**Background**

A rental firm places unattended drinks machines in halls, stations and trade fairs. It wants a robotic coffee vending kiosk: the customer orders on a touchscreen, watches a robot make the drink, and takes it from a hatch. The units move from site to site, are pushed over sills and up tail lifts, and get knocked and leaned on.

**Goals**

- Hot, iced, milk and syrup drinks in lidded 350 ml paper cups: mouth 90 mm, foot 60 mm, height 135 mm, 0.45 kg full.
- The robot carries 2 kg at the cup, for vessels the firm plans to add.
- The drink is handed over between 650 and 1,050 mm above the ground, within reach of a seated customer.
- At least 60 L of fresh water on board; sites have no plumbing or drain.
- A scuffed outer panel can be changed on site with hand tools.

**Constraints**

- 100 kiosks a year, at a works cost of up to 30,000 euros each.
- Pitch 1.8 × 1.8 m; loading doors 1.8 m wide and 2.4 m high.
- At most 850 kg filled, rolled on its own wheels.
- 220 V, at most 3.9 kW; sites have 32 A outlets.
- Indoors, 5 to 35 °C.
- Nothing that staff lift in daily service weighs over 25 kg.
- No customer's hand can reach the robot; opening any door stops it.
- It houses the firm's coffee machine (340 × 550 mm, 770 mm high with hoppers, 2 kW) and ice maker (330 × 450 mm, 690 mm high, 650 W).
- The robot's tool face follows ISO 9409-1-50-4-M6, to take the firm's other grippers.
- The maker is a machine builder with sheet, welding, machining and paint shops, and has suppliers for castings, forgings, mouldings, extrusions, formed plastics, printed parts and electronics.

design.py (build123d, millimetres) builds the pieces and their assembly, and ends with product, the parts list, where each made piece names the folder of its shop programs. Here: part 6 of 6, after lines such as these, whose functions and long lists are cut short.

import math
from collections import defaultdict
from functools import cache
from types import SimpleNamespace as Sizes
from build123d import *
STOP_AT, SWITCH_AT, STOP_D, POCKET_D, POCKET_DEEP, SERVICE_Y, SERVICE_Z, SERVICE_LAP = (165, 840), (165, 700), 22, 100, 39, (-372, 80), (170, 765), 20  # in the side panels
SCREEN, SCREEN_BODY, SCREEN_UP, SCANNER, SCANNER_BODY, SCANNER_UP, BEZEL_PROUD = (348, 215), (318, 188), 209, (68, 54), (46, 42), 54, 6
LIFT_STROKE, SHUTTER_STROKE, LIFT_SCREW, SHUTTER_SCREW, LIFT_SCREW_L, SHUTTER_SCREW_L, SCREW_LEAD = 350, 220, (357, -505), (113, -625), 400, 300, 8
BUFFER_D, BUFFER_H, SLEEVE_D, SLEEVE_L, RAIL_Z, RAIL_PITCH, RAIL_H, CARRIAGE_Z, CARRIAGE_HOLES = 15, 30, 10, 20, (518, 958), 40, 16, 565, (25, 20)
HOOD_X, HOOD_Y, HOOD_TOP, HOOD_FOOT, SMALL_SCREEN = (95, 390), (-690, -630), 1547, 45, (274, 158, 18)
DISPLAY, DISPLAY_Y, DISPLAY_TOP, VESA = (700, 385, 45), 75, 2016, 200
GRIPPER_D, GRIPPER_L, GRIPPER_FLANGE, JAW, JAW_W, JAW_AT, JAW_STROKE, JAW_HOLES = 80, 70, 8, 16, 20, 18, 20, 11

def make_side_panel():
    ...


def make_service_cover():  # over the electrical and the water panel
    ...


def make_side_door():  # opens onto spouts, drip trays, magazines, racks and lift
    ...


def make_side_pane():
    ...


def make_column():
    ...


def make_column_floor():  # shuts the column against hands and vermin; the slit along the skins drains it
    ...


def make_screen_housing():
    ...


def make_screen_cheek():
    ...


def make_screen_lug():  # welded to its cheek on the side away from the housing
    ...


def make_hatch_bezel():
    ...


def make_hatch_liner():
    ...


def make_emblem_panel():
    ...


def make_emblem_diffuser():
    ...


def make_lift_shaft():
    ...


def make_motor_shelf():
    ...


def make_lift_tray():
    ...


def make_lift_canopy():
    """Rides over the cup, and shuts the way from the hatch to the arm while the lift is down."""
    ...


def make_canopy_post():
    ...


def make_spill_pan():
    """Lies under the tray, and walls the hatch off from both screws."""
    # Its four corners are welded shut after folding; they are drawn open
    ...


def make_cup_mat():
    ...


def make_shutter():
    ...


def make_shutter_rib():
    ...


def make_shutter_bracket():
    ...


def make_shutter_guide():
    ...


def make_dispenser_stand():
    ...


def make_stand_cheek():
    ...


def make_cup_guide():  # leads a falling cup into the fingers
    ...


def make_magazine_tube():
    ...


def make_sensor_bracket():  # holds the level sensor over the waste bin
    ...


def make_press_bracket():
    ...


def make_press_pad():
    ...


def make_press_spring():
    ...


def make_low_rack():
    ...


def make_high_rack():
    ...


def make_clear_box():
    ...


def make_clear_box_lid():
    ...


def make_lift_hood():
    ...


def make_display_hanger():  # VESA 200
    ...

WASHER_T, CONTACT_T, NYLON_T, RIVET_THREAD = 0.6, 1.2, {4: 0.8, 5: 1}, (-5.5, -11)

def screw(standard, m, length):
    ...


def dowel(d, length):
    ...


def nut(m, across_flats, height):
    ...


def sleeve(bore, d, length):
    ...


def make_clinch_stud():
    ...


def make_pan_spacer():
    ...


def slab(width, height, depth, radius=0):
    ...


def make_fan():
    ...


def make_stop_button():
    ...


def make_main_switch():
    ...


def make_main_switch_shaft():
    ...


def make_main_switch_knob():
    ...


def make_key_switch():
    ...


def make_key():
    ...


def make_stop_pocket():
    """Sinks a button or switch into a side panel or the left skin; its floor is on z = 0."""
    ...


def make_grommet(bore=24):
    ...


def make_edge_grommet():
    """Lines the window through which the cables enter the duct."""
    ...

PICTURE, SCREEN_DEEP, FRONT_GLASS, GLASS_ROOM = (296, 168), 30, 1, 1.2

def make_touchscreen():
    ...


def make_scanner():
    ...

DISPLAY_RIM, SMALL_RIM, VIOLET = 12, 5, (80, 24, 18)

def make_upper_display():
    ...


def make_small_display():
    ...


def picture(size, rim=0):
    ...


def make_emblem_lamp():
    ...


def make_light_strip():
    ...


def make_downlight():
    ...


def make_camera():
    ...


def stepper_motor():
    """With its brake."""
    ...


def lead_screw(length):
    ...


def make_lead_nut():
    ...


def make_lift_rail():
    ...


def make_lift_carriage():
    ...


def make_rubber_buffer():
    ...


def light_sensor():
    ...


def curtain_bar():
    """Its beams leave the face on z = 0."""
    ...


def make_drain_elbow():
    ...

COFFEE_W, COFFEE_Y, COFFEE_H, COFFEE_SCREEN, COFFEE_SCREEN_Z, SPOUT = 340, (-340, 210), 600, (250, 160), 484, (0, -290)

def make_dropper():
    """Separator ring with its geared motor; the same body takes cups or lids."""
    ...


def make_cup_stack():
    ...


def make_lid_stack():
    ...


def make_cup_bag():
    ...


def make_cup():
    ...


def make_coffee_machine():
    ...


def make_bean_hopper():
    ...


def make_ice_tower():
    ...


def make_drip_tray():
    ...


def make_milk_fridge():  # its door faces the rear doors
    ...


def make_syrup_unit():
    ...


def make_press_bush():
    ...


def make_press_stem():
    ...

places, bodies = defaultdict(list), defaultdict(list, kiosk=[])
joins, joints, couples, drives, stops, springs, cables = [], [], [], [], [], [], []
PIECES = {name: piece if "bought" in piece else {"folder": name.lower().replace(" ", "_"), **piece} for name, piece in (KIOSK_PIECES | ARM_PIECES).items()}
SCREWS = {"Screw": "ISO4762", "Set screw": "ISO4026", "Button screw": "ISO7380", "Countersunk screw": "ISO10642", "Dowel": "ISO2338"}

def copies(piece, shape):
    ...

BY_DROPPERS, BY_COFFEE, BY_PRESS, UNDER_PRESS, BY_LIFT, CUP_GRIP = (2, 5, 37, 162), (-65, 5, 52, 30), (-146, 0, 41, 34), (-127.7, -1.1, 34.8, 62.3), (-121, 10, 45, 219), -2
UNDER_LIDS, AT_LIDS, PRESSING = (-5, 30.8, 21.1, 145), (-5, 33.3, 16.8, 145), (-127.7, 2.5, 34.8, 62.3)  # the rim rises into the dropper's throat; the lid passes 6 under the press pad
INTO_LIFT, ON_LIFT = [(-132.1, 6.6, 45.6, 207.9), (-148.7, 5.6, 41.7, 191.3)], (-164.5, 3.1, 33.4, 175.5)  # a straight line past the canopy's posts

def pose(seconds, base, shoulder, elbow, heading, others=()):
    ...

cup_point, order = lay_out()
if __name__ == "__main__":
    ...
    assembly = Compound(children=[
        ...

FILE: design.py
        *copies("Side panel", make_side_panel()),  # Side panel
        *copies("Side pane", make_side_pane()),  # Side pane
        *copies("Stop pocket", make_stop_pocket()),  # Stop pocket
        *copies("Fan", make_fan()),  # Fan
        *copies("Button screw M4x10", screw("ISO7380", 4, 10)),  # Button screw M4x10
        *copies("Stop button", make_stop_button()),  # Stop button
        *copies("Stop button nut", nut(STOP_D, 27, 5)),  # Stop button nut
        *copies("Service cover", make_service_cover()),  # Service cover
        *copies("Dowel 5x12", dowel(5, 12)),  # Dowel 5x12
        *copies("Screw M6x20", screw("ISO4762", 6, 20)),  # Screw M6x20
        *copies("Dispenser stand", make_dispenser_stand()),  # Dispenser stand
        *copies("Stand cheek", make_stand_cheek()),  # Stand cheek
        *copies("Cup guide", make_cup_guide()),  # Cup guide
        *copies("Cup dropper", make_dropper()),  # Cup dropper
        *copies("Lid dropper", make_dropper()),  # Lid dropper
        *copies("Magazine tube", make_magazine_tube()),  # Magazine tube
        *copies("Cup stack", make_cup_stack()),  # Cup stack
        *copies("Lid stack", make_lid_stack()),  # Lid stack
        *copies("Cup bag", make_cup_bag()),  # Cup bag
        *copies("Ice tower", make_ice_tower()),  # Ice tower
        *copies("Coffee machine", make_coffee_machine()),  # Coffee machine
        *copies("Drip tray", make_drip_tray()),  # Drip tray
        *copies("Coffee screen", picture(COFFEE_SCREEN)),  # Coffee screen
        *copies("Bean hopper", make_bean_hopper()),  # Bean hopper
        *copies("Milk fridge", make_milk_fridge()),  # Milk fridge
        *copies("Syrup unit", make_syrup_unit()),  # Syrup unit
        *copies("Press bracket", make_press_bracket()),  # Press bracket
        *copies("Press bush", make_press_bush()),  # Press bush
        *copies("Press stem", make_press_stem()),  # Press stem
        *copies("Press pad", make_press_pad()),  # Press pad
        *copies("Press spring", make_press_spring()),  # Press spring
        *copies("Low rack", make_low_rack()),  # Low rack
        *copies("High rack", make_high_rack()),  # High rack
        *copies("Cup", make_cup()),  # Cup
        *copies("Clear box", make_clear_box()),  # Clear box
        *copies("Clear box lid", make_clear_box_lid()),  # Clear box lid
        *copies("Lift hood", make_lift_hood()),  # Lift hood
        *copies("Small display", make_small_display()),  # Small display
        *copies("Small picture", picture(SMALL_SCREEN, SMALL_RIM)),  # Small picture
        *copies("Violet lamp", slab(*VIOLET, 2)),  # Violet lamp
        *copies("Screw M6x12", screw("ISO4762", 6, 12)),  # Screw M6x12
        *copies("Nylon washer M4", sleeve(4.3, 9, NYLON_T[4])),  # Nylon washer M4
        *copies("Button screw M4x12", screw("ISO7380", 4, 12)),  # Button screw M4x12
        *copies("Lift shaft", make_lift_shaft()),  # Lift shaft
        *copies("Motor shelf", make_motor_shelf()),  # Motor shelf
        *copies("Lift rail", make_lift_rail()),  # Lift rail
        *copies("Lift carriage", make_lift_carriage()),  # Lift carriage
        *copies("Lift tray", make_lift_tray()),  # Lift tray
        *copies("Cup mat", make_cup_mat()),  # Cup mat
        *copies("Shutter", make_shutter()),  # Shutter
        *copies("Shutter bracket", make_shutter_bracket()),  # Shutter bracket
        *copies("Shutter rib", make_shutter_rib()),  # Shutter rib
        *copies("Shutter guide", make_shutter_guide()),  # Shutter guide
        *copies("Rubber buffer", make_rubber_buffer()),  # Rubber buffer
        *copies("Stop sleeve", sleeve(5, SLEEVE_D, SLEEVE_L)),  # Stop sleeve
        *copies("Lift motor", stepper_motor()),  # Lift motor
        *copies("Lift screw", lead_screw(LIFT_SCREW_L)),  # Lift screw
        *copies("Lift nut", make_lead_nut()),  # Lift nut
        *copies("Shutter motor", stepper_motor()),  # Shutter motor
        *copies("Shutter screw", lead_screw(SHUTTER_SCREW_L)),  # Shutter screw
        *copies("Shutter nut", make_lead_nut()),  # Shutter nut
        *copies("End sensor", light_sensor()),  # End sensor
        *copies("Button screw M3x12", screw("ISO7380", 3, 12)),  # Button screw M3x12
        *copies("Cup sensor", light_sensor()),  # Cup sensor
        *copies("Screw M3x10", screw("ISO4762", 3, 10)),  # Screw M3x10
        *copies("Canopy post", make_canopy_post()),  # Canopy post
        *copies("Lift canopy", make_lift_canopy()),  # Lift canopy
        *copies("Upper display", make_upper_display()),  # Upper display
        *copies("Upper picture", picture(DISPLAY, DISPLAY_RIM)),  # Upper picture
        *copies("Display hanger", make_display_hanger()),  # Display hanger
        *copies("Downlight", make_downlight()),  # Downlight
        *copies("Camera", make_camera()),  # Camera
        *copies("Column", make_column()),  # Column
        *copies("Screen housing", make_screen_housing()),  # Screen housing
        *copies("Screen cheek", make_screen_cheek()),  # Screen cheek
        *copies("Hatch liner", make_hatch_liner()),  # Hatch liner
        *copies("Emblem panel", make_emblem_panel()),  # Emblem panel
        *copies("Emblem diffuser", make_emblem_diffuser()),  # Emblem diffuser
        *copies("Light strip", make_light_strip()),  # Light strip
        *copies("Touchscreen", make_touchscreen()),  # Touchscreen
        *copies("Touchscreen picture", picture(PICTURE)),  # Touchscreen picture
        *copies("Scanner", make_scanner()),  # Scanner
        *copies("Scanner window", picture(SCANNER_BODY)),  # Scanner window
        *copies("Hatch bezel", make_hatch_bezel()),  # Hatch bezel
        *copies("Button screw M3x8", screw("ISO7380", 3, 8)),  # Button screw M3x8
        *copies("Emblem lamp", make_emblem_lamp()),  # Emblem lamp
        *copies("Screw M5x50", screw("ISO4762", 5, 50)),  # Screw M5x50
        *copies("Side door", make_side_door()),  # Side door
        *copies("Clinch stud", make_clinch_stud()),  # Clinch stud
        *copies("Hardened clinch stud", make_clinch_stud()),  # Hardened clinch stud
        *copies("Contact washer", sleeve(5.3, 16, CONTACT_T)),  # Contact washer
        *copies("Sensor bracket", make_sensor_bracket()),  # Sensor bracket
        *copies("Level sensor", light_sensor()),  # Level sensor
        *copies("Spill pan", make_spill_pan()),  # Spill pan
        *copies("Drain elbow", make_drain_elbow()),  # Drain elbow
        *copies("Pan spacer", make_pan_spacer()),  # Pan spacer
        *copies("Screen lug", make_screen_lug()),  # Screen lug
        *copies("Curtain sender", curtain_bar()),  # Curtain sender
        *copies("Curtain receiver", curtain_bar()),  # Curtain receiver
        *copies("Main switch", make_main_switch()),  # Main switch
        *copies("Main switch shaft", make_main_switch_shaft()),  # Main switch shaft
        *copies("Main switch knob", make_main_switch_knob()),  # Main switch knob
        *copies("Key switch", make_key_switch()),  # Key switch
        *copies("Key", make_key()),  # Key
        *copies("Edge grommet", make_edge_grommet()),  # Edge grommet
        *copies("Column floor", make_column_floor()),  # Column floor
        *copies("Blind grommet", make_grommet(bore=0)),  # Blind grommet
    ])
    standard = {name: {"bought": f"{SCREWS[name.rpartition(' ')[0]]} {name.rpartition(' ')[2]}"} for name in places if name not in PIECES}
    product = {
        "name": "Robotic coffee kiosk", "yearly": 100, "pieces": PIECES | standard, "bodies": bodies, "joins": joins, "joints": joints, "stops": stops, "couples": couples,
        "springs": springs, "drives": drives, "tools": [{"on": "Gripper body-1", "at": cup_point, "payload_kg": 2}],
        # Rails. 220 V 32 A: cord, main switch, leakage breaker, fused terminals, all in 4 mm2; from these a lead each to coffee machine (9 A), ice maker (3 A), fridge, syrup unit, upper display and both supplies.
        #   Earth: a lead each to electrical panel, frame, worktop and ceiling, a strap to each door, and contact washers from the frame to roof and side panels.
        # 48 V 12.5 A: arm power supply, two contactors in series, arm controller, whose electronic fuse limits the bus to 8 A. The harness, 2 x 0.75 mm2 and CAN, runs on from board to board through J1 to J6, and to the gripper.
        #   Arm controller and gripper each end the CAN line with 120 ohm.
        # 24 V 14.6 A: control power supply, fuse block; from this a lead each to I/O board (8 A), computer, router, arm controller, safety relay, touchscreen, small display and roof fan.
        #   With the contactors open the bus is dead: its standby feed, 24 V and 1 A, comes from the safety relay's sixth output, and only while the key is held right. The controller stores the braked joints' turns.
        # Each joint's driver board: three half bridges to the motor (three leads; 7.2 A all day and 11 A for a second in J1 to J3, 3.4 and 6.8 A in J4 to J6),
        #   a switch to the brake (two blue leads, pulsed to 24 V), two shunts with their amplifiers, an optical sensor on the motor's code disc and a magnetic one on the output's ring.
        # I/O board, a plug and cable each: lift and shutter motor (two stepper drivers, 1.5 and 0.6 A), four end sensors, four droppers with their sensors, water pump, milk pump and rinse valve in the fridge,
        #   barrel valves, ice tower, tank level, waste level, six lamps, two fans, and RS-485 to the computer. At 20 L in the bin, sales and the water pump stop; the ice tower's full switch stops the ice maker.
        # Computer: arm controller, router, touchscreen, scanner, small and upper display. Router: camera, with its power. Arm controller: the cup sensor behind the hatch.
        #   The computer reads the fridge's probe over a lead of its own; after 30 minutes above 6 C, or without a reading, it sells no milk drink until staff have changed the milk.
        #   The orders to coffee machine and syrup unit run on a data pair beside each one's mains lead, which is not drawn
        # Safety relay, in two channels: any of three stop buttons or six door switches drops both contactors and both steppers' loops, and all brakes close. The key, turned left, resets it;
        #   held right, it feeds the boards, and lets the arm controller open one brake at a time. The lift has supply and an open brake only while the shutter's switch says shut; the shutter only while the lift's says down
        #   and the light curtain is clear; the arm only while one of these two switches is made, so that shutter or canopy always stands between it and the hatch.
        "cables": cables, "order": order,
        "show": [{"light": True, "seconds": 0.2}, pose(0.5, 5, 7, 21, 175, {"left jaw": CUP_GRIP}), pose(0.3, -25, -6, -5, 145),
                 pose(0.3, *BY_DROPPERS), pose(0.5, *BY_COFFEE), pose(0.4, -98, 2, 39, 52),
                 pose(0.3, *BY_COFFEE), pose(0.4, *BY_DROPPERS), pose(0.3, *UNDER_LIDS), pose(0.1, *AT_LIDS), pose(0.1, *UNDER_LIDS),
                 pose(0.3, *BY_DROPPERS), pose(0.4, *BY_COFFEE), pose(0.4, *BY_PRESS), pose(0.2, *UNDER_PRESS),
                 pose(0.2, *PRESSING, {"lid press": 5}), pose(0.2, *UNDER_PRESS, {"lid press": 0}), pose(0.2, *BY_PRESS),
                 pose(0.8, *BY_LIFT, {"lift": LIFT_STROKE, "left jaw": JAW_STROKE / 2}),
                 *(pose(0.13, *spot) for spot in (*INTO_LIFT, ON_LIFT, *INTO_LIFT[::-1], BY_LIFT)),
                 {"move": {"lift": 0, "J6": 90}, "seconds": 0.8}, {"move": {"shutter": -SHUTTER_STROKE, "J6": 0}, "seconds": 0.6}],
        "spec": {"grams": 710000, "volts": 220, "watts": 3900},
    }
